**Kick-off: right prosthetic foot for wet use, size 26**

Our orthopaedic dealers need a foot for amputees who shower, swim and walk on the beach on their prosthesis. Most feet they can offer must be kept dry. We want a passive prosthetic foot with a pyramid connection. It is worn barefoot, in flat shoes, and in sandals with a strap between the big and second toes, so it must look like a foot.

**Use**
- Users up to 150 kg: 1,470 N on the heel alone or on the forefoot alone.
- At heel strike under that load the heel gives at least 10 mm.
- At push-off the toes bend up to 30° and spring back.
- Two million steps, and the ISO 22675 tests for this user mass.
- Fresh, pool and sea water. Users can be told to rinse the foot.

**Size and mass**
- Length 260 mm. The heel stands 10 mm higher than the ball.
- No more than 110 mm from the heel's sole to the highest point of the connection, so that it also suits long stumps.
- Mass 630 g, connection included.

**What it must fit**
- The standard four-screw receiver: a dome of 25 mm radius, and four flats that lean outward by 15° and measure 17.5 mm across at the top.
- Our cosmetic cover's plate. It locates on two 4 mm pins at opposite corners, 55 mm apart lengthwise and 17 mm across, standing about 6 mm proud.

**Dealers**
- A fitter must be able to retighten or replace the connection with ordinary hand tools, without cutting the foot, and leave it watertight again.

**Business**
- 4,000 a year.
- Works cost no more than €90. If cost and the last 50 g pull against each other, cost wins.

Processes and suppliers are open. Please come back with a layout, the load cases, and a plain list of what is met, missed or still to be tested.

## Design

**What one step asks of the foot**

I put x toward the toes, z up from the ball's floor, and the connection on the z axis. The heel touches down 49 mm behind that axis, so heel strike gives 1,470 N × 49 mm = 72 N m. At push-off the stiff part of the foot carries the load near its front end, 117 mm ahead: 1,470 × 0.117 = 172 N m. That case sizes the connection. In between, the heel must yield and the forefoot must bend, two million times, in water and sand.

**No hinge at the ankle**

A hinged ankle with bumpers would lower the forefoot well. But a 12 mm pin with 6 mm of metal round it takes 24 mm of height. The solid layout stands 99.5 mm from heel sole to bolt end, so the hinge would bring it to 123.5 mm, over the 110 mm limit. It also adds a bearing that sand can reach. I keep the ankle solid and let a soft heel do the hinge's work.

**A stiff core in wood**

The core, or keel, runs from heel to ball. It weighs about 165 g in maple. The same solid shape in glass-filled nylon would weigh nearly twice that. A ribbed nylon one could be light, but it needs its own mould, which the cost aim doesn't favour at 4,000 a year. Maple needs a saw, a router and varnish.

The keel's underside falls forward at 30°, from high over the heel to a level land over the ball. Maple is weak when pulled across its grain, so the blank is sawn at an angle off the plank and the grain follows that slope. The nose has round corners in plan and upright sides, which leaves no thin edge of wood to split off.

**Clamping a pyramid onto wood**

Several small screws would each need an insert in the wood. One M10 x 60 cap screw from below clamps the adapter to the keel, and is a bought part. At 30 N m it pulls about 30 / (0.2 × 0.010) = 15 kN, or 12 to 18 kN with the spread of friction. The plate's front edge is 34 mm from the axis, so even 12 kN resists tipping with 408 N m, against 172. Wood creeps, though, and push-off needs 172 / 0.034 = 5.1 kN, so the pull that remains between retightenings has to be tested.

Under the head, a 45 mm aluminium washer spreads the pull over 1,425 mm² of wood: 8.4 to 12.6 MPa. Maple takes about 12.7 at this angle to the grain, so the washer can't be smaller. On top, seven ridges under the plate sit in vee grooves along the keel and stop it from turning.

**Steel or titanium for the pyramid**

Ti-6Al-4V would save about 48 g of the adapter's 113 g and stand sea water better. The brief lets cost win over the last 50 g, so the adapter is stainless steel 420. It is forged, turned and milled, then hardened and tempered at about 200 °C to yield at 1,300 MPa. The tight place is the pyramid's neck, where only 1.5 mm of steel stands between the thread and each flat's root groove. I estimate 530 MPa there, still to be tested. A stumble at twice the user's weight doubles that to 1,060 MPa, which a softer temper that yields at 750 MPa wouldn't bear. At 1,300 MPa the neck yields at 1,470 × 1,300 / 530 = 3,600 N. The standard's ultimate load may be higher, and the 530 is only an estimate, so the neck's stress has to be worked out in full, with its notch and two million steps in sea water, and the neck tested under that load. The steel also has to be tested for toughness and for cracking in sea water, to which hard 420 is prone.

**A heel that gives 10 mm**

A wedge fills the space under the keel's slope, about 50 mm high where the heel's load enters the keel, 35 mm behind the axis. Natural rubber of 75 Shore A would use the same compound and presses as the sole, but the wedge would weigh 107 g. In cellular polyurethane of 0.3 g/cm³ it weighs 27 g. That means a second foam system, but the 80 g saved are more than the 50 g that the brief lets cost claim, so I make it of polyurethane. A 45 mm passage round the bolt access and two blind pockets soften it. In rubber the estimate would be 11.5 mm at heel strike under 1,470 N; in cellular polyurethane the give is still to be worked out and tested.

**Toes that bend round a sandal gap**

Ahead of the keel, a 3 mm band of woven belting runs from under the nose into the big toe and to the roots of the second and third. A hump of rubber stands 10 mm over it. As the toes rise, the hump is squeezed against the nose and the band is pulled. At 30° I estimate 14 N m. With 6.5 mm between the band's middle and the hump's, the band pulls about 2.2 kN. Whether the belting and its glue bear that at every step isn't worked out yet. The band is forked, so the gap for the sandal strap passes between its legs.

**Rubber where it walks, foam where it shows**

The upper has a volume of about 360 cm³. In rubber that would be some 400 g; in foam of 0.15 g/cm³ it is 54 g. Such light foam can't carry the ball of the foot. So the foot's outside under a line round its edge is one rubber moulding, from heel to toe tips, and the outside above that line is foam with a closed skin. The seam stays off the tread. Under heel and arch the sole is a tray with a 3.5 mm floor; under ball and toes it is solid. Tread grooves 1 mm deep leave 2.5 mm of that floor.

The sole is pressed in a hot mould with the band between two preforms. The foam is poured round the glued core, so it fills whatever space is left.

**Letting the fitter in and keeping water out**

A rubber lining, part of the sole, runs up round the bolt's head to the washer. Its 25 mm bore takes an 8 mm key. An EPDM ring between head and lining covers the washer. It lies outside the clamp, so it can't relax the bolt. A rubber plug closes the bore. Its flange is sunk in the sole, with a notch beside it for a blade. The adapter is bedded in sealant.

**Building from the inside out**

Pegs and washer are glued into the keel, then the wedge is pushed onto the pegs and glued. The sole, with its band, is glued underneath, and the casing is foamed round this core. The two cover pins are pressed into the adapter from below. The adapter goes on top, and the bolt, ring and plug follow from below. Retightening repeats only the last three steps, with fresh thread locker; a new adapter also needs fresh sealant under it.

**Check against the brief**

- Length 260 mm and heel 10 mm up: met.
- Height: met, 99.5 mm over the bolt's end.
- Mass: missed. The pieces add up to about 631 g, before keel, nose, washer and plate gain weight. With a rubber wedge they would come to 711 g, 13% over, which is more than the 50 g that cost may claim, and a titanium adapter alone wouldn't close that gap. The cellular wedge nearly does, despite its second foam system; its grade has to be tested for heel give. Once the stronger pieces are sized, the sum must be done again, and whatever goes beyond those 50 g must come off the sole's solid pad.
- Receiver and cover plate: met, with a dome of 25 mm radius, flats at 15° and 17.5 mm across, and 4 mm pins 55 by 17 mm apart, 6.3 mm proud.
- Looks like a foot and takes a strap between the toes: met, with skin-coloured foam and rubber, five toes with nails, and an open gap.
- Service with hand tools: met, with a blade, an 8 mm key and a torque wrench. Tightness afterwards is to be tested.
- 150 kg, two million steps and ISO 22675: missed until nose, washer and plate are strengthened, and then to be tested. The keel's nose has little margin. I estimate up to 2.7 MPa across the grain with the foot rolled sideways, where maple bears about 2.8 repeatedly. A stumble at twice the user's weight in that position takes the keel to about 5.4 MPa, where it bears 4.6 once. That limit is reached at 1,470 × 4.6 / 2.7 = 2,500 N, below the stumble's 2,940 N, and I expect the standard's ultimate load to be higher still, so the keel may split there. The nose must therefore be wrapped in glass cloth and epoxy, with fibres across the grain and layers worked out for that load. This wrapping isn't in the model below yet, nor are the larger washer and plate and the wider keel that follow here; they hold up its release, as do the tests of the neck and of the heel's give. The plate's edges may also dent the wood at push-off, and under the washer a bolt pull of 18 kN leaves the wood almost no margin: 12.6 MPa of 12.7. Crushed wood slackens the bolt, so washer and plate must both bear on more of it; their sizes, and a wider keel round the washer and under the plate, have to be worked out.
- Heel give and toe bend: to be tested. The toes are laid out for 40°.
- Water: to be tested. Steel 420 and the bolt's zinc-plated end, which shows at the top, must be rinsed after pool or sea.
- 4,000 a year: met in the choice of processes; none needs a larger volume.
- Works cost: not costed, so €90 isn't shown to be kept; prices for pieces, moulds and assembly have to be added up before release. The steel adapter, the wooden keel and the single bought bolt serve it; the wedge's second foam system and the nose's wrapping add to it.

design.py (build123d, millimetres) builds the pieces and their assembly, and ends with product, the parts list, where each made piece names the folder of its shop programs. Its other words: joins: how the copies of a body hold; order: each copy with the way it comes from, and how far; show: about six seconds of the product at work; part_of: the larger machine; limbs: a latch, tab or flap that bends as part of its piece; carries: the load of its use; yearly: how many are made in a year; spec: the ratings, loads, sizes and flows of such a product.

FILE: design.py
"""Right prosthetic foot, size 26: solid ankle, cushion heel, pyramid adapter.

Pieces are drawn as the foot stands in a shoe: the top face level, the ball on z = 0,
x toward the toes, y toward the inner side, the foot bolt on the z axis.
"""

import functools
import math

from build123d import *


# ---- Casing
TOP = 84  # the flat top face
HEEL_HEIGHT = 10  # the heel's sole over the ball's
HEEL_CONTACT, BALL_CONTACT = -49, 94  # where the bare foot touches a floor
FLASH_WIDTH, FLASH_HEIGHT = 0.7, 0.25  # the trimmed bead along the parting line

# Ribs that steer the skin, from the back of the heel round the outer side, the toes and the inner side:
# the top face's rim (x, y), three points on the way down, the parting line (x, y), the sole edge's rounding.
RIBS = [
    ((-49, 0.5), (-55, 1, 72), (-60, 0, 55), (-63, -1, 38), (-62.5, -1), 11),  # back of the heel
    ((-46.5, -13.5), (-50, -12, 72), (-55, -17, 55), (-57, -21, 38), (-58.5, -22), 8),
    ((-34.5, -21), (-35, -20, 72), (-38, -24, 54), (-41, -31, 38), (-42.5, -33), 4.5),
    ((-21, -30.5), (-21, -31, 72), (-22, -31, 54), (-22, -36, 38), (-20.5, -40.5), 5),
    ((-6.5, -39.5), (-5, -40, 72), (-4, -39, 54), (-3, -39, 36), (-0.5, -40.5), 6),  # outer ankle bone
    ((12, -33.5), (16, -35, 71), (18, -40, 52), (22, -43, 32), (24.5, -43.5), 9),
    ((26.5, -26), (34, -30, 70), (44, -45, 49), (50, -48, 28), (53, -48), 11.5),
    ((37, -19), (49, -26, 72), (67, -41, 45), (82, -50, 29), (89, -58), 5.5),  # outer side of the ball
    ((43.5, -13.5), (56, -19, 71), (81, -34, 41), (110, -47, 28), (119, -55.5), 4.5),
    ((47.5, -9), (60, -14, 70), (88, -30, 41), (128, -43, 24), (142, -48), 5.5),  # toward the little toe
    ((51, -5), (63, -8, 70), (93, -21, 44), (136, -31, 24), (165.5, -33.5), 5.5),
    ((52.5, -1), (65, -3, 70), (96, -11, 46), (145, -18, 25), (183, -20.5), 6.5),
    ((53, 3), (66, 3, 70), (98, -1, 47), (151, -3, 29), (188, -5), 9.5),
    ((53, 7.5), (66, 10, 71), (99, 10, 48), (153, 13, 34), (191.5, 11), 9),  # ridge of the instep, toward the big toe
    ((52.5, 11.5), (64, 16, 73), (97, 18, 47), (148, 26, 33), (187.5, 26.5), 6),
    ((50, 16), (59, 21, 72), (91, 27, 48), (136, 30, 29), (156.5, 32), 2.5),
    ((45.5, 24), (53, 25, 71), (79, 31, 52), (110, 35, 31), (121.5, 37), 7),  # inner side of the ball
    ((35, 30), (41, 30, 72), (57, 32, 54), (74, 33, 34), (78, 34), 12),
    ((21, 38.5), (24, 36, 73), (31, 34, 57), (37, 33, 38), (38, 33.5), 15),  # arch
    ((4, 42), (4, 40, 74), (4, 37, 58), (4, 36, 40), (4, 36), 14),  # inner ankle bone
    ((-16, 31.5), (-17, 30, 73), (-20, 30, 56), (-23, 32, 39), (-23, 33), 10),
    ((-32.5, 21), (-35, 21, 72), (-39, 24, 54), (-43, 28, 38), (-43, 29), 10),  # inner side of the heel
    ((-44.5, 11.5), (-48, 13, 72), (-54, 16, 54), (-56, 18, 38), (-56, 19), 11),
]
LINES_PER_RIB, RINGS, SEAM_RIB = 3, 36, 19  # how finely the skin is lofted, and where its sections close
RING_SPREAD = {"upper": 1, "sole": 1.4}  # the sole's rings lie closer together under the arch

# Heights at stations along the foot: the parting line on the outer and the inner side, then the sole likewise;
STATION_FIRST, STATION_STEP, OUTER_Y, INNER_Y = -100, 20, -45, 25
PARTING, UNDERSIDE, SURFACE_HALF_WIDTH = 0, 1, 90  # the two surfaces that the stations steer
STATIONS = [
    *[(parting, 26, HEEL_HEIGHT, HEEL_HEIGHT) for parting in (26, 26, 27.5, 29, 29)],  # heel
    (29, 26, 9, 11), (23, 26, 7.5, 13), (14.5, 24, 6, 13), (11.5, 20.5, 3.5, 7),  # arch
    (12.5, 15.5, 0.5, 0.5), (14.5, 12, 0, 0), (15.5, 10.5, 0, 0), (13, 12.5, 4, 1),  # ball
    (9.5, 13, 4.5, 2.5), (9.5, 14, 5, 4), (10.5, 16.5, 6, 5.5), (11, 17, 7, 6), (11, 17, 7, 6),  # toes
]

# Lines along the toes: root, waist, knuckle and nail end (x, y, z), then the tip on the parting line (x, y).
LITTLE_TOE_SIDE = [(128.5, -48.5, 17), (135, -47.5, 15), (139.5, -47.5, 13.5), (143.5, -47.5, 13.5), (144.5, -48.5)]
LITTLE_TOE = [(130.5, -42, 22), (137.5, -42, 20.5), (143.5, -42, 19), (148.5, -42.5, 15), (151, -42.5)]
FOURTH_TOE = [(139, -30.5, 25), (150, -32, 22), (161.5, -33, 22), (165, -32, 16.5), (168.5, -32)]
THIRD_TOE = [(147, -19, 27), (159.5, -20.5, 24), (173.5, -22.5, 21), (179, -22, 17.5), (182, -22)]
SECOND_TOE = [(151, -6.5, 29), (166, -8, 26), (181, -10, 22.5), (188, -10, 17), (191, -9.5)]
BIG_TOE = [(152.5, 16, 34), (166.5, 14, 27.5), (183, 13, 27.5), (196.5, 12.5, 27), (200, 12.5)]
BIG_TOE_SIDE = [(148, 31, 22.5), (162, 26, 18.5), (177, 28, 17), (187, 27, 18), (188, 27.5)]
TOE_GROOVES = [
    [(134, -36.5, 21), (141, -37.5, 16.5), (146.5, -39.5, 14.5), (147, -39.5, 13), (148, -39.5)],
    [(144, -24.5, 23.5), (152, -26, 18), (158.5, -28, 14), (162.5, -28.5, 13.5), (163.5, -28.5)],
    [(151, -13.5, 26), (161, -15, 20), (169.5, -16.5, 15), (175, -17, 14), (176, -17.5)],
]
GAP_OUTER_WALL = [(149, -1.5, 21), (160, -1.5, 18), (175, -2.5, 16.5), (183.5, -3, 15), (184.5, -3)]
GAP_ROOT = [(144.5, 1.5, 27), (146.5, 1, 23), (148, 1, 20), (148, 0.5, 17), (148.5, 0.5)]
GAP_INNER_WALL = [(150, 4, 21), (161, 4, 17), (176, 1.5, 17), (186, 1.5, 17), (187, 1.5)]
GAP_ROOT_WIDTH = 3  # the sandal gap
TOES_BETWEEN_RIBS = (8.6, 14.7)
TOES_BEGIN = {"upper": 0.53, "sole": 0.2}  # how far along a rib the toes start to take shape
# A toe's flank from its crest to its side, as parts of the way (along, across, down).
GROOVED_FLANK = [(0.02, 0.32, 0.02), (0.1, 0.6, 0.14), (0.3, 0.8, 0.42), (0.66, 0.9, 0.85)]
ROUND_FLANK = [(0.04, 0.33, 0.05), (0.17, 0.62, 0.2), (0.42, 0.85, 0.47), (0.85, 0.98, 0.85)]
FLANK_FADE = (1, 0.8, 0.4, 0.1)  # the two outermost flanks run out into the foot's sides
WEB_DEPTH = (1, 0.75, 0.7, 0.7)  # the underside between two toes, as parts of the pads' depth

# Toenails: the middle of the nail's root; its roll, slope and turn; its width, length and the radius of its crown.
NAILS = [
    ((142.5, -43, 18.4), (12, 34, -5), 7, 11, 8),
    ((160.3, -33.5, 20.6), (14, 44, 2), 8, 12, 9),
    ((173.7, -22.7, 20), (12, 37, -2), 8, 12, 9),
    ((179.5, -10.7, 21.7), (11, 31, -3), 9, 14, 11),
    ((180, 12, 26.7), (10, 6, -3), 17, 23, 14),
]
NAIL_FLARE = 50  # the fold of skin round a nail

# ---- Sole: all that lies under the parting line, from the back of the heel to the tips of the toes
SEAM_HEIGHT = 0.5  # over the middle of the bead
# Under heel and arch it is a tray, which the wedge and the casing's foam fill: level sections as for the keel
TRAY_LEVELS = [
    (3, [(-55, -26, 8), (15, -27, 8), (50, -37, 14), (105, -55, 32)]),
    (13, [(-55, -31, 21), (15, -35, 20), (50, -44, 25), (105, -57, 34)]),
    (22, [(-55, -34, 28), (15, -38, 30), (50, -45, 31), (105, -57, 33)]),
    (31, [(-55, -34, 28), (15, -38, 30), (50, -45, 31), (105, -57, 33)]),
]
TRAY_FLOOR, TRAY_FRONT = 3.5, 86  # the floor's thickness, and where the solid pad under the ball begins
TRAY_OUTER_BACK, TRAY_INNER_BACK = -20, 14  # behind these the wedge lies against the tray's walls
TREAD = [*[(x, -19, 12) for x in (-43, -37, -31, -25)], *[(x, -40, 19) for x in (88, 95, 102, 109, 116)]]  # x, outer y, inner y
TREAD_WIDTH, TREAD_DEPTH, TREAD_DRAFT = 2, 1, 20
# The toe spring is a hump of the sole ahead of the keel. As the toes bend, it is squeezed against the keel's nose
# and the band is pulled
TOE_SPRING_OUTLINE = [(92, -22), (154, -21), (154, -4.5), (141, -4.5), (141, 6), (178, 6), (178, 22), (92, 28.5)]
TOE_SPRING_TOP = [(119, 23), (128, 23), (180, 15.5)]  # (x, z)
TOE_SPRING_FOOT, TOE_SPRING_R = 9, 4
# The lining of the bore for the bolt's head stands on a boss, which holds the plug's seat
ACCESS_D, LINING_D, ACCESS_DRAFT = 25, 30, 0.5  # at the lining's top
BOSS_D, BOSS_FOOT, BOSS_TOP, BOSS_CHAMFER = 44, 12.5, 17, 1
SEAT_D, SEAT_Z, SEAT_LEAD = 32, 13.5, 0.5
NOTCH_WIDTH, NOTCH_X, NOTCH_DEPTH = 7, 16.5, 1.2  # for a blade under the plug's flange

# ---- Keel: level sections (z, [(x, outer y, inner y), ...])
# The nose has round corners in plan and upright sides, so that no thin edge of wood bears on the sole
KEEL_LEVELS = [
    (10, [(-54, -9, 7), (-28, -27, 24), (8, -31, 28), (65, -34.5, 26.5), (110, -34, 26), (128, -19, 14)]),
    (24, [(-53, -9, 7), (-28, -26, 24), (6, -31, 28.5), (60, -29, 26), (108, -30.5, 24), (128, -15, 11)]),
    (38, [(-51, -8, 6), (-27, -25, 24), (3, -31, 29.5), (42, -24, 24), (84, -18, 19), (90, -5, 11)]),
    (53, [(-49, -7, 6), (-26, -23, 23), (1, -30, 29.5), (31, -22, 25), (61, -10, 16), (67, -2, 10)]),
    (68, [(-46, -6, 5), (-25, -20, 20), (-1, -29, 28), (24, -21, 25.5), (48, -9, 18), (54, 0, 10)]),
    (TOP, [(-41.5, -5.5, 4), (-24, -18.5, 16), (-3, -27.5, 26), (20, -19, 26), (37, -9, 19), (44, 1, 10)]),
]
KEEL_SLOPE = 30  # of the underside, and of the grain, which runs along it from heel to nose
KEEL_UNDER_BOLT = 45  # the underside's height on the bolt's axis
KEEL_LAND, KEEL_SWEEP_R = 13, 60  # the level land under the nose and the sweep into it
KEEL_NOSE_X, KEEL_NOSE_R = 117, 22  # the rounded nose rises from the band here at 45 degrees
KEEL_BORE_D, KEEL_COUNTERBORE_D = 10.5, 45.5
GROOVE_COUNT, GROOVE_PITCH, GROOVE_DEPTH = 7, 4, 1  # 90 degree vees along the top face

# ---- Heel wedge
WEDGE_LEVELS = [
    (11, [(-50, -15.5, 7), (-38, -29, 20), (-12, -29, 25), (14, -25, 25), (37, -8, 8)]),
    (18, [(-56, -18, 11.5), (-38, -30, 25.5), (-12, -29, 27), (14, -25.5, 25.5), (37, -8, 8)]),
    (28, [(-58, -18.5, 13), (-38, -30, 26), (-12, -29, 27.5), (14, -26, 26), (37, -8, 8)]),
    (44, [(-56, -14, 11), (-38, -23, 21), (-12, -28.5, 27.5), (14, -26, 26), (37, -8, 8)]),
    (62, [(-50, -8, 7), (-38, -16, 15), (-12, -27, 26), (14, -26, 26), (37, -8, 8)]),
    (80, [(-44, -6, 5), (-37, -11, 11), (-12, -25, 24), (14, -25, 25), (37, -8, 8)]),
]
WEDGE_PASSAGE_D = 45  # at its foot, on the sole's boss; the lining has room to fold in it
POCKETS = [(-28.5, -10, 28), (-28.5, 8.5, 28)]  # x, y, floor
POCKET_D, WEDGE_DRAFT = 7, 0.5
PEGS = [(-34, -1, 52), (29.5, 0, 20)]  # x, y, lower end
PEG_D, PEG_LENGTH, PEG_CHAMFER, PEG_ROOM = 6, 25, 1, 1

# ---- Toe band, forked round the sandal gap
BAND_THICKNESS, BAND_CORNER_R = 3, 2.5
BAND_OUTLINE = [(TRAY_FRONT, -19), (151, -18.5), (151, -7), (138, -7), (138, 8.5), (175, 8.5), (175, 19.5), (TRAY_FRONT, 23)]

# ---- Adapter. Dome and pyramid mate with the standard four-screw receiver: a sphere of R25, flats at 15 degrees.
PLATE_D, PLATE_WIDTH = 68, 38.6
PLATE_RIM, PLATE_MIDDLE = 3.8, 4.6  # thickness at the ends and at the dome
PLATE_EDGE_R, PLATE_TAPER, PLATE_BOW_R = 2, 13, 60  # the ends' upper edge; the sides' angle and bow
DOME_R, DOME_CENTRE, DOME_FILLET = 25, -9.5, 1.5
PYRAMID_TOP, PYRAMID_ROOT = 22.7, 11.7
PYRAMID_FLATS, PYRAMID_CORNERS, PYRAMID_SLOPE = 17.5, 22, 15  # across, at the level of the top
PYRAMID_EDGE_R, NECK_R = 2.5, 2
ROOT_R, ROOT_SINK = 2.5, 0.2  # the flats end in a groove that is sunk into the shoulder
HOLLOW_D, HOLLOW_FLOOR_D, HOLLOW_DEPTH = 31, 20, 7.5  # under the dome
RIDGE_HEIGHT, RIDGE_RING_D = 0.9, 66  # serrations whose flanks bear in the keel's grooves
THREAD_D, THREAD_PITCH, THREAD_CHAMFER = 10, 1.5, 0.5
PIN_D, PIN_LENGTH, PIN_CROWN, PIN_PROUD = 4, 10, 0.6, 10.4  # their tops over the plate's underside
PINS = [(-27.5, 8.5), (27.5, -8.5)]
PIN_MOUTH_D = 5.6  # the hole's countersink, at the plate's highest level
PIN_SWOLLEN_D = 4.08

# ---- Bolt (ISO 4762), washers and plug
BOLT_LENGTH, BOLT_PROUD = 60, 2.8
BOLT_HEAD_D, BOLT_HEAD_HEIGHT, BOLT_KEY, BOLT_SOCKET_DEPTH, BOLT_CHAMFER = 16, 10, 8, 5.5, 1
WASHER_D, WASHER_HOLE_D, WASHER_THICKNESS = 45, 11, 10
WASHER_FACE_D, WASHER_RIM, WASHER_CHAMFER = 30.5, 2.5, 0.5
# The seal covers the washer, and is squeezed by nearly a fifth between the bolt's head and the lining.
SEAL_D, SEAL_HOLE_D, SEAL_THICKNESS = 26, 15, 5
# The plug seals by its squeeze in the lining, and is pushed in wet. Its flange stops on its seat, sunk in the sole,
# and its bead snaps into a groove in the lining.
PLUG_D, PLUG_HEIGHT, PLUG_WALL, PLUG_FLOOR, PLUG_LEAD = 26.8, 10, 2, 3, 1.5
PLUG_FLANGE_D, PLUG_FLANGE = 31, 2
PLUG_BEAD_Z, PLUG_BEAD_R, PLUG_BEAD_PROUD = 5.5, 1.2, 0.5

# The forefoot bends about the band, which doesn't stretch, at the top of the toe spring, until its tip has risen 45.
TOE_BREAK_X, TOE_BEND = 130, 40

BAND_Z = KEEL_LAND - BAND_THICKNESS
BOLT_Z = TOP + PYRAMID_TOP + BOLT_PROUD - BOLT_LENGTH  # under the head
SHOULDER_Z = BOLT_Z + WASHER_THICKNESS
PLUG_Z = SEAT_Z - PLUG_FLANGE
RIDGE_BASE = 2 * GROOVE_DEPTH
GROOVE_YS = [(k - (GROOVE_COUNT - 1) / 2) * GROOVE_PITCH for k in range(GROOVE_COUNT)]
FAR = 150  # beyond every piece's side
FOREFOOT = [[TOE_BREAK_X, -FAR, -FAR], [2 * FAR, FAR, FAR]]
UP = (Align.CENTER, Align.CENTER, Align.MIN)
DOWN = (Align.CENTER, Align.CENTER, Align.MAX)


def tan(degrees):
    return math.tan(math.radians(degrees))


# ---- Curves for the sculpted shapes

def mix(a, b, part):
    """That part of the way from a to b; one part for all coordinates, or one for each."""
    parts = part if isinstance(part, tuple) else [part] * len(a)
    return tuple(p + (q - p) * f for p, q, f in zip(a, b, parts))


def loop(rows, t):
    """The closed cubic spline that the rows steer, at row number t."""
    k, f = math.floor(t), t % 1
    weights = ((1 - f) ** 3, 3 * f ** 3 - 6 * f * f + 4, 3 * (f + f * f - f ** 3) + 1, f ** 3)
    near = [rows[(k + i) % len(rows)] for i in (-1, 0, 1, 2)]
    return tuple(sum(w * v for w, v in zip(weights, column)) / 6 for column in zip(*near))


def spline(points, t):
    """The open cubic spline that the points steer, from the first (t = 0) to the last (t = 1)."""
    spans = len(points) - 3
    knots = [0, 0, 0, *range(spans + 1), spans, spans, spans]
    k = min(int(t * spans), spans - 1)
    run = points[k:k + 4]
    for r in (1, 2, 3):
        run = [mix(run[i], run[i + 1], (t * spans - knots[k + r + i]) / (knots[k + 4 + i] - knots[k + r + i]))
               for i in range(4 - r)]
    return run[0]


def section(points):
    """The closed spline that the points steer, in a long and a short edge."""
    edges = []
    for a, b in ((-1, len(points) - 3), (-3, -1)):
        poles = [loop(points, a), mix(points[a], points[a + 1], 1 / 3), *(points[k] for k in range(a + 1, b)),
                 mix(points[b], points[b - 1], 1 / 3), loop(points, b)]
        edges.append(Edge.make_bspline(poles, [0, 0, 0, *(k / (b - a) for k in range(b - a + 1)), 1, 1, 1], 3))
    return Wire(edges)


def lofted(*bands):
    """A solid lofted through bands of sections; each band begins on the section that the one before ends on."""
    bands = [[section(points) for points in band] for band in bands]
    sides = [face for band in bands for face in Shell.make_loft(band, ruled=len(band) == 2).faces()]
    return Solid(Shell([Face(bands[0][0]), *sides, Face(bands[-1][-1])]))


def outward(points, k):
    """The level direction out of an anticlockwise outline at its point k."""
    before, after = points[k - 1], points[(k + 1) % len(points)]
    run = math.dist(before[:2], after[:2])
    return (after[1] - before[1]) / run, (before[0] - after[0]) / run


def level_section(z, stations):
    outer_side = [(x, outer, z) for x, outer, _ in stations]
    inner_side = [(x, inner, z) for x, _, inner in reversed(stations)]
    return outer_side + inner_side


# ---- The skin. Its lines hold a height as a part of the way from the parting line to the top face, or to the sole.

def parting_and_sole(x, y):
    row = loop(STATIONS, (x - STATION_FIRST) / STATION_STEP)
    return mix(row[0::2], row[1::2], (y - OUTER_Y) / (INNER_Y - OUTER_Y))


def over_parting(x, y, z):
    parting, _ = parting_and_sole(x, y)
    return x, y, (z - parting) / (TOP - parting)


def in_space(x, y, part, half):
    parting, sole = parting_and_sole(x, y)
    start, end = (parting + FLASH_WIDTH / 2, TOP) if half == "upper" else (parting - FLASH_WIDTH / 2, sole)
    return x, y, start + (end - start) * part


def to_parting(line, edge):
    """The line carried on to the parting line, which it meets nearly upright."""
    return [*line, mix((*edge, 0), line[-1], (0.1, 0.1, 0.45)), (*edge, 0)]


def rib(k, half):
    rim, *between, edge, rounding = RIBS[k]
    if half == "upper":
        return to_parting([(*rim, 1), *(over_parting(*point) for point in between)], edge)
    x, y = (e - rounding * n for e, n in zip(edge, outward([row[-2] for row in RIBS], k)))
    flat = [(x * part, y * part, 1) for part in (0.05, 0.35, 0.65, 0.88, 1)]
    return to_parting([*flat, (*mix(edge, (x, y), 0.5), 0.95)], edge)


def toe_lines(half):
    """Lines along the toes from the outer side to the inner, each with the share that it has in the skin."""

    def laid(line, depths=WEB_DEPTH, shift=0):
        *points, (tip_x, tip_y) = line
        heights = [over_parting(*point)[2] for point in points] if half == "upper" else depths
        return to_parting([(x, y + shift, h) for (x, y, _), h in zip(points, heights)], (tip_x, tip_y + shift))

    def flank(crest, side):
        steps = GROOVED_FLANK if side in TOE_GROOVES else ROUND_FLANK
        shares = FLANK_FADE if side in (LITTLE_TOE_SIDE, BIG_TOE_SIDE) else (1, 1, 1, 1)
        return [([mix(a, b, step) for a, b in zip(crest, laid(side))], share) for step, share in zip(steps, shares)]

    def toe(outer, line, inner):
        crest = laid(line, depths=(1, 1, 1, 1))
        return [*reversed(flank(crest, outer)), (crest, 1), *flank(crest, inner)]

    first, second, third = TOE_GROOVES
    return [*toe(LITTLE_TOE_SIDE, LITTLE_TOE, first), (laid(first), 1),
            *toe(first, FOURTH_TOE, second), (laid(second), 1),
            *toe(second, THIRD_TOE, third), (laid(third), 1),
            *toe(third, SECOND_TOE, GAP_OUTER_WALL),
            *[(laid(GAP_ROOT, shift=side * GAP_ROOT_WIDTH / 2), 1) for side in (-1, 1)],
            *toe(GAP_INNER_WALL, BIG_TOE, BIG_TOE_SIDE)]


def skin_rings(half):
    """The "upper" half from the top face's rim, or the "sole" from the bolt's axis, out to the parting line."""
    rows = list(zip(*(rib(k, half) for k in range(len(RIBS)))))
    steps = [(k / RINGS) ** RING_SPREAD[half] for k in range(RINGS + 1)]
    (first, last), begin = TOES_BETWEEN_RIBS, TOES_BEGIN[half]

    def plain(t):
        steer = [loop(row, t) for row in rows]
        return [spline(steer, step) for step in steps]

    def with_toe(line, share):
        across = (line[0][1] - LITTLE_TOE_SIDE[0][1]) / (BIG_TOE_SIDE[0][1] - LITTLE_TOE_SIDE[0][1])
        steer = [loop(row, first + (last - first) * across) for row in rows]
        toe = [*(spline(steer, begin + (1 - begin) * k / 18) for k in (0, 1, 3)), *line]
        return [mix(spline(steer, step), spline(toe, max(step - begin, 0) / (1 - begin)), share * (step > begin))
                for step in steps]

    places = [k / LINES_PER_RIB for k in range(len(RIBS) * LINES_PER_RIB)]
    lines = [*(plain(t) for t in places if t > SEAM_RIB), *(plain(t) for t in places if t < first),
             *(with_toe(line, share) for line, share in toe_lines(half)),
             *(plain(t) for t in places if last < t <= SEAM_RIB)]
    return [[in_space(*point, half) for point in points] for points in zip(*lines)]


def nail_recess(root, angles, width, length, crown):
    def outline(z):
        flare = z * tan(NAIL_FLARE)
        side = [(x, width / 2 + flare, z) for x in (length + flare, length / 2, width / 3)]
        side += [(-flare, width / 3 + flare, z)]
        return [*side[1:], *((x, -y, z) for x, y, _ in reversed(side)), (2 * length, 0, z), side[0]]

    with BuildPart() as recess:
        add(lofted([outline(-width / 5), outline(width / 5)]))
        with Locations((length, 0, -crown)):
            Cylinder(crown, 3 * length, rotation=(0, 90, 0), mode=Mode.SUBTRACT)
    roll, slope, turn = angles
    return Pos(root) * Rot(Z=turn) * Rot(Y=slope) * Rot(X=roll) * recess.part


def tread_groove(x, outer, inner):
    start, end = (Vector(x, y, parting_and_sole(x, y)[1] + TREAD_DEPTH) for y in (outer, inner))
    floor = Plane((start + end) / 2, x_dir=end - start, z_dir=(end - start).cross(Vector(1, 0, 0)))
    with BuildPart() as groove:
        with BuildSketch(floor):
            Rectangle((end - start).length, TREAD_WIDTH)
        extrude(amount=3 * TREAD_DEPTH, taper=-TREAD_DRAFT)
    return groove.part


@functools.cache
def foot_form():
    """The foot's whole outside, before tread and bore."""
    upper, sole = skin_rings("upper"), skin_rings("sole")
    sole[0] = [(x, y, parting_and_sole(0, 0)[1]) for x, y, _ in sole[0]]
    edge = [mix(above, below, 0.5) for above, below in zip(upper[-1], sole[-1])]
    bead = [mix(point, Vector(point) + outward(edge, k), FLASH_HEIGHT) for k, point in enumerate(edge)]
    with BuildPart() as form:
        add(lofted(upper, [upper[-1], bead], [bead, sole[-1]], sole[::-1]))
        add([nail_recess(*nail) for nail in NAILS], mode=Mode.SUBTRACT)
    return form.part


# ---- The core that the casing is foamed round, before its holes

def keel_underside(x):
    return KEEL_UNDER_BOLT - x * tan(KEEL_SLOPE)


def keel_corner():
    """Where the slope would meet the land."""
    return (KEEL_UNDER_BOLT - KEEL_LAND) / tan(KEEL_SLOPE), KEEL_LAND


def keel_profile():
    """The underside in side view, from behind the heel to over the nose."""
    back = KEEL_LEVELS[0][1][0][0] - 5
    with BuildLine() as line:
        FilletPolyline((back, keel_underside(back)), keel_corner(), (KEEL_NOSE_X, KEEL_LAND), radius=KEEL_SWEEP_R)
        JernArc((KEEL_NOSE_X, KEEL_LAND), (1, 1), KEEL_NOSE_R, 45)
    return line.wire()


@functools.cache
def keel_form():
    profile = keel_profile()
    with BuildPart() as form:
        add(lofted([level_section(*level) for level in KEEL_LEVELS]))
        with BuildSketch(Plane.XZ):
            with BuildLine():
                add(profile)
                start, end = profile @ 0, profile @ 1
                Polyline(start, (start.X, FAR), (end.X, FAR), end)
            make_face()
        extrude(amount=FAR, both=True, mode=Mode.INTERSECT)
    return form.part


@functools.cache
def wedge_form():
    """The wedge's sides and slope; it reaches down into the tray's floor."""
    with BuildPart() as form:
        add(lofted([level_section(*level) for level in WEDGE_LEVELS]))
        with BuildSketch(Plane.XZ):
            Polygon((-FAR, keel_underside(-FAR)), (-FAR, -FAR), (FAR, -FAR), (FAR, keel_underside(FAR)), align=None)
        extrude(amount=FAR, both=True, mode=Mode.INTERSECT)
    return form.part


def tray_form():
    """The tray's walls; it reaches down into the floor."""
    with BuildPart() as form:
        add(lofted([level_section(*level) for level in TRAY_LEVELS]))
        with BuildSketch():
            Polygon((TRAY_OUTER_BACK, -FAR), (TRAY_FRONT, -FAR), (TRAY_FRONT, FAR), (TRAY_INNER_BACK, FAR),
                    (TRAY_INNER_BACK, 0), (TRAY_OUTER_BACK, 0), align=None)
        extrude(amount=TOP, mode=Mode.INTERSECT)
    return form.part


def under(surface, height):
    """What lies under a surface that runs so much higher than the PARTING, or than the foot's UNDERSIDE."""
    xs = range(STATION_FIRST, STATION_FIRST + STATION_STEP * len(STATIONS), STATION_STEP // 4)
    sides = [Edge.make_spline([(x, y, parting_and_sole(x, y)[surface] + height) for x in xs], parameters=list(xs))
             for y in (-SURFACE_HALF_WIDTH, SURFACE_HALF_WIDTH)]
    return Solid.extrude(Face.make_surface_from_curves(*sides), (0, 0, -FAR))


def toe_spring():
    """The hump, which runs back under the keel's land as a level bed."""
    front, _ = TOE_SPRING_TOP[-1]
    with BuildPart() as spring:
        with BuildSketch() as outline:
            Polygon(*TOE_SPRING_OUTLINE, align=None)
            fillet(outline.vertices(), TOE_SPRING_R)
        extrude(amount=TOP)
        with BuildSketch(Plane.XZ):
            Polygon((0, TOE_SPRING_FOOT), (front, TOE_SPRING_FOOT), *reversed(TOE_SPRING_TOP),
                    (KEEL_NOSE_X - 1, KEEL_LAND), (0, KEEL_LAND), align=None)
        extrude(amount=FAR, both=True, mode=Mode.INTERSECT)
    return spring.part


def sole_room(*hollows):
    """The room that the sole takes in the foot: under the seam, less the hollows over its floor, with the toe spring."""
    with BuildPart() as hollow:
        add(list(hollows))
        add(under(UNDERSIDE, TRAY_FLOOR), mode=Mode.SUBTRACT)
    with BuildPart() as room:
        add(under(PARTING, SEAM_HEIGHT))
        add(hollow.part, mode=Mode.SUBTRACT)
        add(toe_spring())
    return room.part


# ---- Pieces

def make_casing():
    with BuildPart() as casing:
        add(foot_form())
        add(sole_room(tray_form()), mode=Mode.SUBTRACT)
        add(keel_form(), mode=Mode.SUBTRACT)
        add(wedge_form(), mode=Mode.SUBTRACT)
    return casing.part


def bore_r(z):
    return ACCESS_D / 2 + (BOLT_Z - z) * tan(ACCESS_DRAFT)


@functools.cache
def sole_form():
    """The sole with the band in it."""
    with BuildPart() as sole:
        add(foot_form())
        add(sole_room(tray_form(), wedge_form()), mode=Mode.INTERSECT)
        add(keel_form(), mode=Mode.SUBTRACT)
        add([tread_groove(*groove) for groove in TREAD], mode=Mode.SUBTRACT)
        with BuildSketch(Plane.XZ):
            lining_r = bore_r(BOSS_TOP) + (LINING_D - ACCESS_D) / 2
            Polygon((0, BOSS_FOOT), (BOSS_D / 2, BOSS_FOOT), (BOSS_D / 2, BOSS_TOP - BOSS_CHAMFER),
                    (BOSS_D / 2 - BOSS_CHAMFER, BOSS_TOP), (lining_r, BOSS_TOP), (LINING_D / 2, BOLT_Z), (0, BOLT_Z), align=None)
        revolve(axis=Axis.Z)
        with BuildSketch(Plane.XZ):
            mouth_r = bore_r(SEAT_Z)
            Polygon((0, 0), (SEAT_D / 2, 0), (SEAT_D / 2, SEAT_Z), (mouth_r + SEAT_LEAD, SEAT_Z), (mouth_r, SEAT_Z + SEAT_LEAD),
                    (ACCESS_D / 2, BOLT_Z), (0, BOLT_Z), align=None)
            with Locations((mouth_r + PLUG_BEAD_PROUD - PLUG_BEAD_R, PLUG_Z + PLUG_BEAD_Z)):
                Circle(PLUG_BEAD_R)
        revolve(axis=Axis.Z, mode=Mode.SUBTRACT)
        with Locations((NOTCH_X, 0, 0)):
            Cylinder(NOTCH_WIDTH / 2, SEAT_Z + NOTCH_DEPTH, align=UP, mode=Mode.SUBTRACT)
    return sole.part


def make_sole():
    form, band = sole_form(), make_toe_band()
    with BuildPart() as sole:
        add(form)
        with Locations((0, 0, BAND_Z)):
            add(band, mode=Mode.SUBTRACT)
    return sole.part


def make_keel():
    with BuildPart() as keel:
        add(keel_form())
        with BuildSketch(Plane.YZ):
            with Locations([(y, TOP) for y in GROOVE_YS]):
                Polygon((0, -GROOVE_DEPTH), (GROOVE_DEPTH, 0), (0, GROOVE_DEPTH), (-GROOVE_DEPTH, 0), align=None)
        extrude(amount=FAR, both=True, mode=Mode.SUBTRACT)
        Cylinder(KEEL_BORE_D / 2, TOP, align=UP, mode=Mode.SUBTRACT)
        Cylinder(KEEL_COUNTERBORE_D / 2, SHOULDER_Z, align=UP, mode=Mode.SUBTRACT)
        with Locations([(x, y, z + PEG_LENGTH + PEG_ROOM) for x, y, z in PEGS]):
            Cylinder(PEG_D / 2, PEG_LENGTH, align=DOWN, mode=Mode.SUBTRACT)
    return keel.part


def make_heel_wedge():
    with BuildPart() as wedge:
        add(wedge_form())
        add(under(UNDERSIDE, TRAY_FLOOR), mode=Mode.SUBTRACT)
        Cylinder(WEDGE_PASSAGE_D / 2, SHOULDER_Z, align=UP, mode=Mode.SUBTRACT)
        for x, y, floor in POCKETS:
            with BuildSketch(Plane(origin=(x, y, floor), x_dir=(1, 0, 0), z_dir=(0, -1, 0))) as pocket:
                Polygon((0, 0), (POCKET_D / 2, 0), (POCKET_D / 2 + TOP * tan(WEDGE_DRAFT), TOP), (0, TOP), align=None)
                fillet(pocket.vertices().group_by(Axis.Y)[0].sort_by(Axis.X)[-1], POCKET_D / 3)
            revolve(axis=Axis((x, y, 0), (0, 0, 1)), mode=Mode.SUBTRACT)
        with Locations(PEGS):
            Cylinder(PEG_D / 2, PEG_LENGTH, align=UP, mode=Mode.SUBTRACT)
    return wedge.part


def make_toe_band():
    with BuildPart() as band:
        with BuildSketch() as outline:
            Polygon(*BAND_OUTLINE, align=None)
            fillet(outline.vertices(), BAND_CORNER_R)
        extrude(amount=BAND_THICKNESS)
    return band.part


def on_dome(z):
    return math.sqrt(DOME_R ** 2 - (z - DOME_CENTRE) ** 2), z


def adapter_profile():
    """Half of the adapter's turned section, as (radius, height)."""
    ring_r = RIDGE_RING_D / 2
    rim, foot, shoulder = (PLATE_D / 2, PLATE_RIM), on_dome(PLATE_MIDDLE), on_dome(PYRAMID_ROOT)
    neck = (PYRAMID_CORNERS / 2 - (PYRAMID_TOP - PYRAMID_ROOT) * tan(PYRAMID_SLOPE), PYRAMID_ROOT)
    edge = (PYRAMID_CORNERS / 2, PYRAMID_TOP)
    with BuildSketch() as profile:
        with BuildLine():
            Polyline(shoulder, neck, edge, (0, PYRAMID_TOP), (0, HOLLOW_DEPTH), (HOLLOW_FLOOR_D / 2, HOLLOW_DEPTH),
                     (HOLLOW_D / 2, -RIDGE_HEIGHT), (ring_r - RIDGE_HEIGHT, -RIDGE_HEIGHT), (ring_r, 0),
                     (PLATE_D / 2, 0), rim, foot)
            RadiusArc(foot, shoulder, -DOME_R)
        make_face()
        for corner, radius in ((rim, PLATE_EDGE_R), (foot, DOME_FILLET), (neck, NECK_R), (edge, PYRAMID_EDGE_R)):
            fillet(profile.vertices().sort_by_distance(Vector(corner))[0], radius)
    return profile.face()


def plate_outline():
    """The two bowed sides in plan; they run on past the plate's round ends."""
    apex = PLATE_WIDTH / 2 + PLATE_BOW_R * (1 / math.cos(math.radians(PLATE_TAPER)) - 1)
    x = PLATE_D / 2 + 5
    y = apex - x * tan(PLATE_TAPER)
    with BuildSketch() as outline:
        Polygon((-x, -y), (0, -apex), (x, -y), (x, y), (0, apex), (-x, y), align=None)
        fillet(outline.vertices().group_by(Axis.X)[1], PLATE_BOW_R)
    return outline.face()


def root_centre():
    """The axis (x, z) of the groove at the root of the pyramid's +x flat."""
    z = PYRAMID_ROOT - ROOT_SINK + ROOT_R
    on_flat = PYRAMID_FLATS / 2 - (PYRAMID_TOP - z) * tan(PYRAMID_SLOPE)
    return on_flat + ROOT_R / math.cos(math.radians(PYRAMID_SLOPE)), z


def make_adapter():
    profile, outline = adapter_profile(), plate_outline()
    with BuildPart() as relief:
        with BuildSketch(Plane.XZ):
            x, z = root_centre()
            SlotCenterPoint((x + PYRAMID_TOP * tan(PYRAMID_SLOPE), z + PYRAMID_TOP), (x, z), 2 * ROOT_R)
        extrude(amount=PLATE_WIDTH / 2, both=True)
    with BuildPart() as adapter:
        with BuildSketch(Plane.XZ):
            add(profile)
        revolve(axis=Axis.Z)
        extrude(outline, amount=FAR, both=True, mode=Mode.INTERSECT)
        with PolarLocations(0, 4):
            add(relief.part, mode=Mode.SUBTRACT)
        with BuildSketch(Plane.YZ):
            Rectangle(PLATE_D, 2 * RIDGE_HEIGHT, align=(Align.CENTER, Align.MAX))
            with Locations([(y, 0) for y in GROOVE_YS]):
                Polygon((-RIDGE_BASE / 2, 0), (0, -RIDGE_BASE / 2), (RIDGE_BASE / 2, 0), align=None, mode=Mode.SUBTRACT)
        extrude(amount=FAR, both=True, mode=Mode.SUBTRACT)
        with Locations((0, 0, PYRAMID_TOP)):
            CounterSinkHole(THREAD_D / 2, THREAD_D / 2 + THREAD_CHAMFER, counter_sink_angle=90)
        with Locations(Location((0, 0, HOLLOW_DEPTH), (180, 0, 0))):
            CounterSinkHole(THREAD_D / 2, THREAD_D / 2 + THREAD_CHAMFER, depth=1, counter_sink_angle=90)
        with Locations([(x, y, PLATE_MIDDLE) for x, y in PINS]):
            CounterSinkHole(PIN_D / 2, PIN_MOUTH_D / 2, counter_sink_angle=90)
    return adapter.part


def make_pin():
    r, rim = PIN_D / 2, PIN_LENGTH - PIN_CROWN
    with BuildPart() as pin:
        with BuildSketch(Plane.XZ):
            with BuildLine():
                Polyline((0, PIN_LENGTH), (0, 0), (PIN_SWOLLEN_D / 2, 0), (r, PIN_LENGTH / 2), (r, rim))
                TangentArc((0, PIN_LENGTH), (r, rim), tangent=(1, 0))
            make_face()
        revolve(axis=Axis.Z)
    return pin.part


def make_peg():
    with BuildPart() as peg:
        Cylinder(PEG_D / 2, PEG_LENGTH, align=UP)
        chamfer(peg.edges().filter_by(GeomType.CIRCLE), PEG_CHAMFER)
    return peg.part


def make_foot_bolt():
    with BuildPart() as bolt:
        Cylinder(BOLT_HEAD_D / 2, BOLT_HEAD_HEIGHT, align=UP)
        Cylinder(THREAD_D / 2, BOLT_LENGTH, align=DOWN)
        rims = bolt.edges().filter_by(GeomType.CIRCLE).sort_by(Axis.Z)
        chamfer([rims[0], rims[-1]], BOLT_CHAMFER)
        with BuildSketch(Plane.XY.offset(BOLT_HEAD_HEIGHT)):
            RegularPolygon(BOLT_KEY / 2, 6, major_radius=False)
        extrude(amount=-BOLT_SOCKET_DEPTH, mode=Mode.SUBTRACT)
    return bolt.part


def washer_profile():
    """Half of the load washer's section, as (radius, height), from the face under the bolt's head."""
    hole, rim, top = WASHER_HOLE_D / 2, WASHER_D / 2, WASHER_THICKNESS
    return [(hole, 0), (WASHER_FACE_D / 2, 0), (rim, top - WASHER_RIM), (rim, top - WASHER_CHAMFER),
            (rim - WASHER_CHAMFER, top), (hole, top)]


def make_load_washer():
    with BuildPart() as washer:
        with BuildSketch(Plane.XZ):
            Polygon(*washer_profile(), align=None)
        revolve(axis=Axis.Z)
        chamfer(washer.edges().filter_by(GeomType.CIRCLE).sort_by(Axis.Z)[:2].sort_by(SortBy.RADIUS)[0], WASHER_CHAMFER)
    return washer.part


def make_sealing_washer():
    with BuildPart() as seal:
        with BuildSketch():
            Circle(SEAL_D / 2)
            Circle(SEAL_HOLE_D / 2, mode=Mode.SUBTRACT)
        extrude(amount=SEAL_THICKNESS)
    return seal.part


def make_sole_plug():
    r, inner = PLUG_D / 2, PLUG_D / 2 - PLUG_WALL
    with BuildPart() as plug:
        with BuildSketch(Plane.XZ) as section:
            Polygon((0, 0), (PLUG_FLANGE_D / 2, 0), (PLUG_FLANGE_D / 2, PLUG_FLANGE), (r, PLUG_FLANGE),
                    (r, PLUG_HEIGHT - 2 * PLUG_LEAD), (r - PLUG_LEAD / 2, PLUG_HEIGHT), (inner, PLUG_HEIGHT),
                    (inner - PLUG_HEIGHT * tan(1), PLUG_FLOOR), (0, PLUG_FLOOR), align=None)
            fillet(section.vertices().sort_by_distance((inner, PLUG_FLOOR, 0))[0], PLUG_LEAD)
            with Locations((r + PLUG_BEAD_PROUD - PLUG_BEAD_R, PLUG_BEAD_Z)):
                Circle(PLUG_BEAD_R)
        revolve(axis=Axis.Z)
    return plug.part


LEAN = math.degrees(math.atan2(HEEL_HEIGHT, BALL_CONTACT - HEEL_CONTACT))
STANCE = Rot(Y=-LEAN) * Pos(0, 0, -BALL_CONTACT * tan(LEAN))
ABOVE = list(Plane(STANCE).z_dir)
BELOW = [-v for v in ABOVE]


def placed(x, y, z):
    return list((STANCE * Pos(x, y, z)).position)


if __name__ == "__main__":
    pin, peg = make_pin(), make_peg()
    assembly = Compound(children=[
        STANCE * make_keel(),  # Keel-1
        STANCE * make_heel_wedge(),  # Heel wedge-1
        *[STANCE * Location(place) * peg for place in PEGS],  # Peg
        STANCE * Location((0, 0, BAND_Z)) * make_toe_band(),  # Toe band-1
        STANCE * make_sole(),  # Sole-1
        STANCE * make_casing(),  # Casing-1
        STANCE * Location((0, 0, TOP)) * make_adapter(),  # Adapter-1
        *[STANCE * Location((x, y, TOP + PIN_PROUD - PIN_LENGTH)) * pin for x, y in PINS],  # Pin
        STANCE * Location((0, 0, BOLT_Z - SEAL_THICKNESS)) * make_sealing_washer(),  # Sealing washer-1
        STANCE * Location((0, 0, BOLT_Z)) * make_load_washer(),  # Load washer-1
        STANCE * Location((0, 0, BOLT_Z), (180, 0, 0)) * make_foot_bolt(),  # Foot bolt-1
        STANCE * Location((0, 0, PLUG_Z)) * make_sole_plug(),  # Sole plug-1
    ])

USER_NEWTONS, HEEL_LOAD_X = 1470, -35  # a user of 150 kg; where the wedge bears on the keel
TOE_LAYERS = {"toes": "Casing-1", "toe pads": "Sole-1", "band": "Toe band-1"}

product = {
    "name": "Prosthetic foot with solid ankle, cushion heel and pyramid adapter",
    "yearly": 4000,
    "pieces": {
        "Keel": {"folder": "keel", "material": "maple", "finish": "maple"},
        # Cellular polyurethane of 0.3 g/cm3, twice as dense as the casing's foam
        "Heel wedge": {"folder": "heel_wedge", "material": "foam", "finish": "#e9e2c8 plastic"},
        "Casing": {"folder": "casing", "material": "foam", "finish": "#c39774 plastic"},
        # The compound of swim fins and beach shoes, 75 Shore A; it takes glue and foam once it is buffed and primed.
        "Sole": {"folder": "sole", "material": "rubber NR", "finish": "#c39774 rubber"},
        "Peg": {"bought": "wood dowel 6 x 25, beech", "material": "beech", "finish": "beech"},
        "Toe band": {"folder": "toe_band", "material": "fabric", "finish": "#d8d2bf fabric"},
        "Adapter": {"folder": "adapter", "material": "stainless steel 420", "finish": "#77787a stainless steel",
                    "threads": [{"male": False, "d": THREAD_D, "pitch": THREAD_PITCH,
                                 "from": [0, 0, HOLLOW_DEPTH], "to": [0, 0, PYRAMID_TOP]}]},
        "Pin": {"bought": "grooved pin 4 x 10, half-length taper, stainless A4, ISO 8745", "material": "stainless steel 316",
                "finish": "stainless steel"},
        "Sealing washer": {"folder": "sealing_washer", "material": "rubber EPDM", "finish": "black rubber"},
        "Load washer": {"folder": "load_washer", "material": "aluminium 6061-T6", "finish": "anodised aluminium"},
        # Tightened to 30 N m with thread locker, which takes it to a third of its yield.
        "Foot bolt": {"bought": f"ISO4762 M{THREAD_D}x{BOLT_LENGTH} class 10.9, zinc plated", "material": "bolt steel 23MnB4",
                      "finish": "zinc steel"},
        "Sole plug": {"folder": "sole_plug", "material": "rubber NR", "finish": "#c39774 rubber"},
    },
    "joins": [
        *[[copy, "Keel-1", "glue"] for copy in ("Peg-1", "Peg-2", "Load washer-1", "Toe band-1", "Heel wedge-1")],
        *[["Sole-1", copy, "glue"] for copy in ("Keel-1", "Load washer-1", "Heel wedge-1")],
        ["Sole-1", "Toe band-1", "overmould"],
        *[["Casing-1", copy, "overmould"] for copy in ("Keel-1", "Heel wedge-1", "Sole-1")],
        ["Pin-1", "Adapter-1", "press"], ["Pin-2", "Adapter-1", "press"], ["Sealing washer-1", "Foot bolt-1", "press"],
        ["Sole plug-1", "Sole-1", "snap"],
    ],
    "limbs": [{"name": name, "of": copy, "box": FOREFOOT, "at": placed(TOE_BREAK_X, 0, BAND_Z + BAND_THICKNESS / 2),
               "axis": [0, -1, 0], "range": [0, TOE_BEND]} for name, copy in TOE_LAYERS.items()],
    "order": [
        {"put": ["Keel-1"]},
        {"put": ["Peg-1", "Peg-2"], "from": BELOW, "travel": 30},
        {"put": ["Load washer-1"], "from": BELOW, "travel": 50},
        {"put": ["Heel wedge-1"], "from": BELOW, "travel": 70},
        # The sole is vulcanised round the band
        {"group": "sole", "steps": [{"put": ["Toe band-1"]}, {"put": ["Sole-1"], "from": BELOW, "travel": 50}]},
        {"put": ["@sole"], "from": BELOW, "travel": 50},
        {"put": ["Casing-1"], "from": ABOVE, "travel": 100},  # it is foamed in place round this core
        {"group": "adapter", "steps": [{"put": ["Adapter-1"]}, {"put": ["Pin-1", "Pin-2"], "from": BELOW, "travel": 20}]},
        {"put": ["@adapter"], "from": ABOVE, "travel": 20},  # bedded in sealant, which keeps water out of the grooves
        {"put": ["Foot bolt-1"], "from": BELOW, "travel": 110},
        {"put": ["Sealing washer-1"], "from": BELOW, "travel": 50},
        {"put": ["Sole plug-1"], "from": BELOW, "travel": 25},
    ],
    "show": [{"move": dict.fromkeys(TOE_LAYERS, angle), "seconds": seconds}
             for angle, seconds in ((TOE_BEND / 2, 1.6), (0, 1.2), (TOE_BEND * 3 / 4, 2), (0, 1.2))],
    "carries": [{"on": ["Adapter-1"], "newtons": USER_NEWTONS}],
    "part_of": "lower-limb prosthesis",
    "spec": {"grams": 629, "size": [260, None, None],
             "loads": [{"on": "Keel-1", "newtons": USER_NEWTONS, "way": ABOVE, "at": placed(x, 0, z)}
                       for x, z in ((HEEL_LOAD_X, keel_underside(HEEL_LOAD_X)), (KEEL_NOSE_X, KEEL_LAND))]},
}
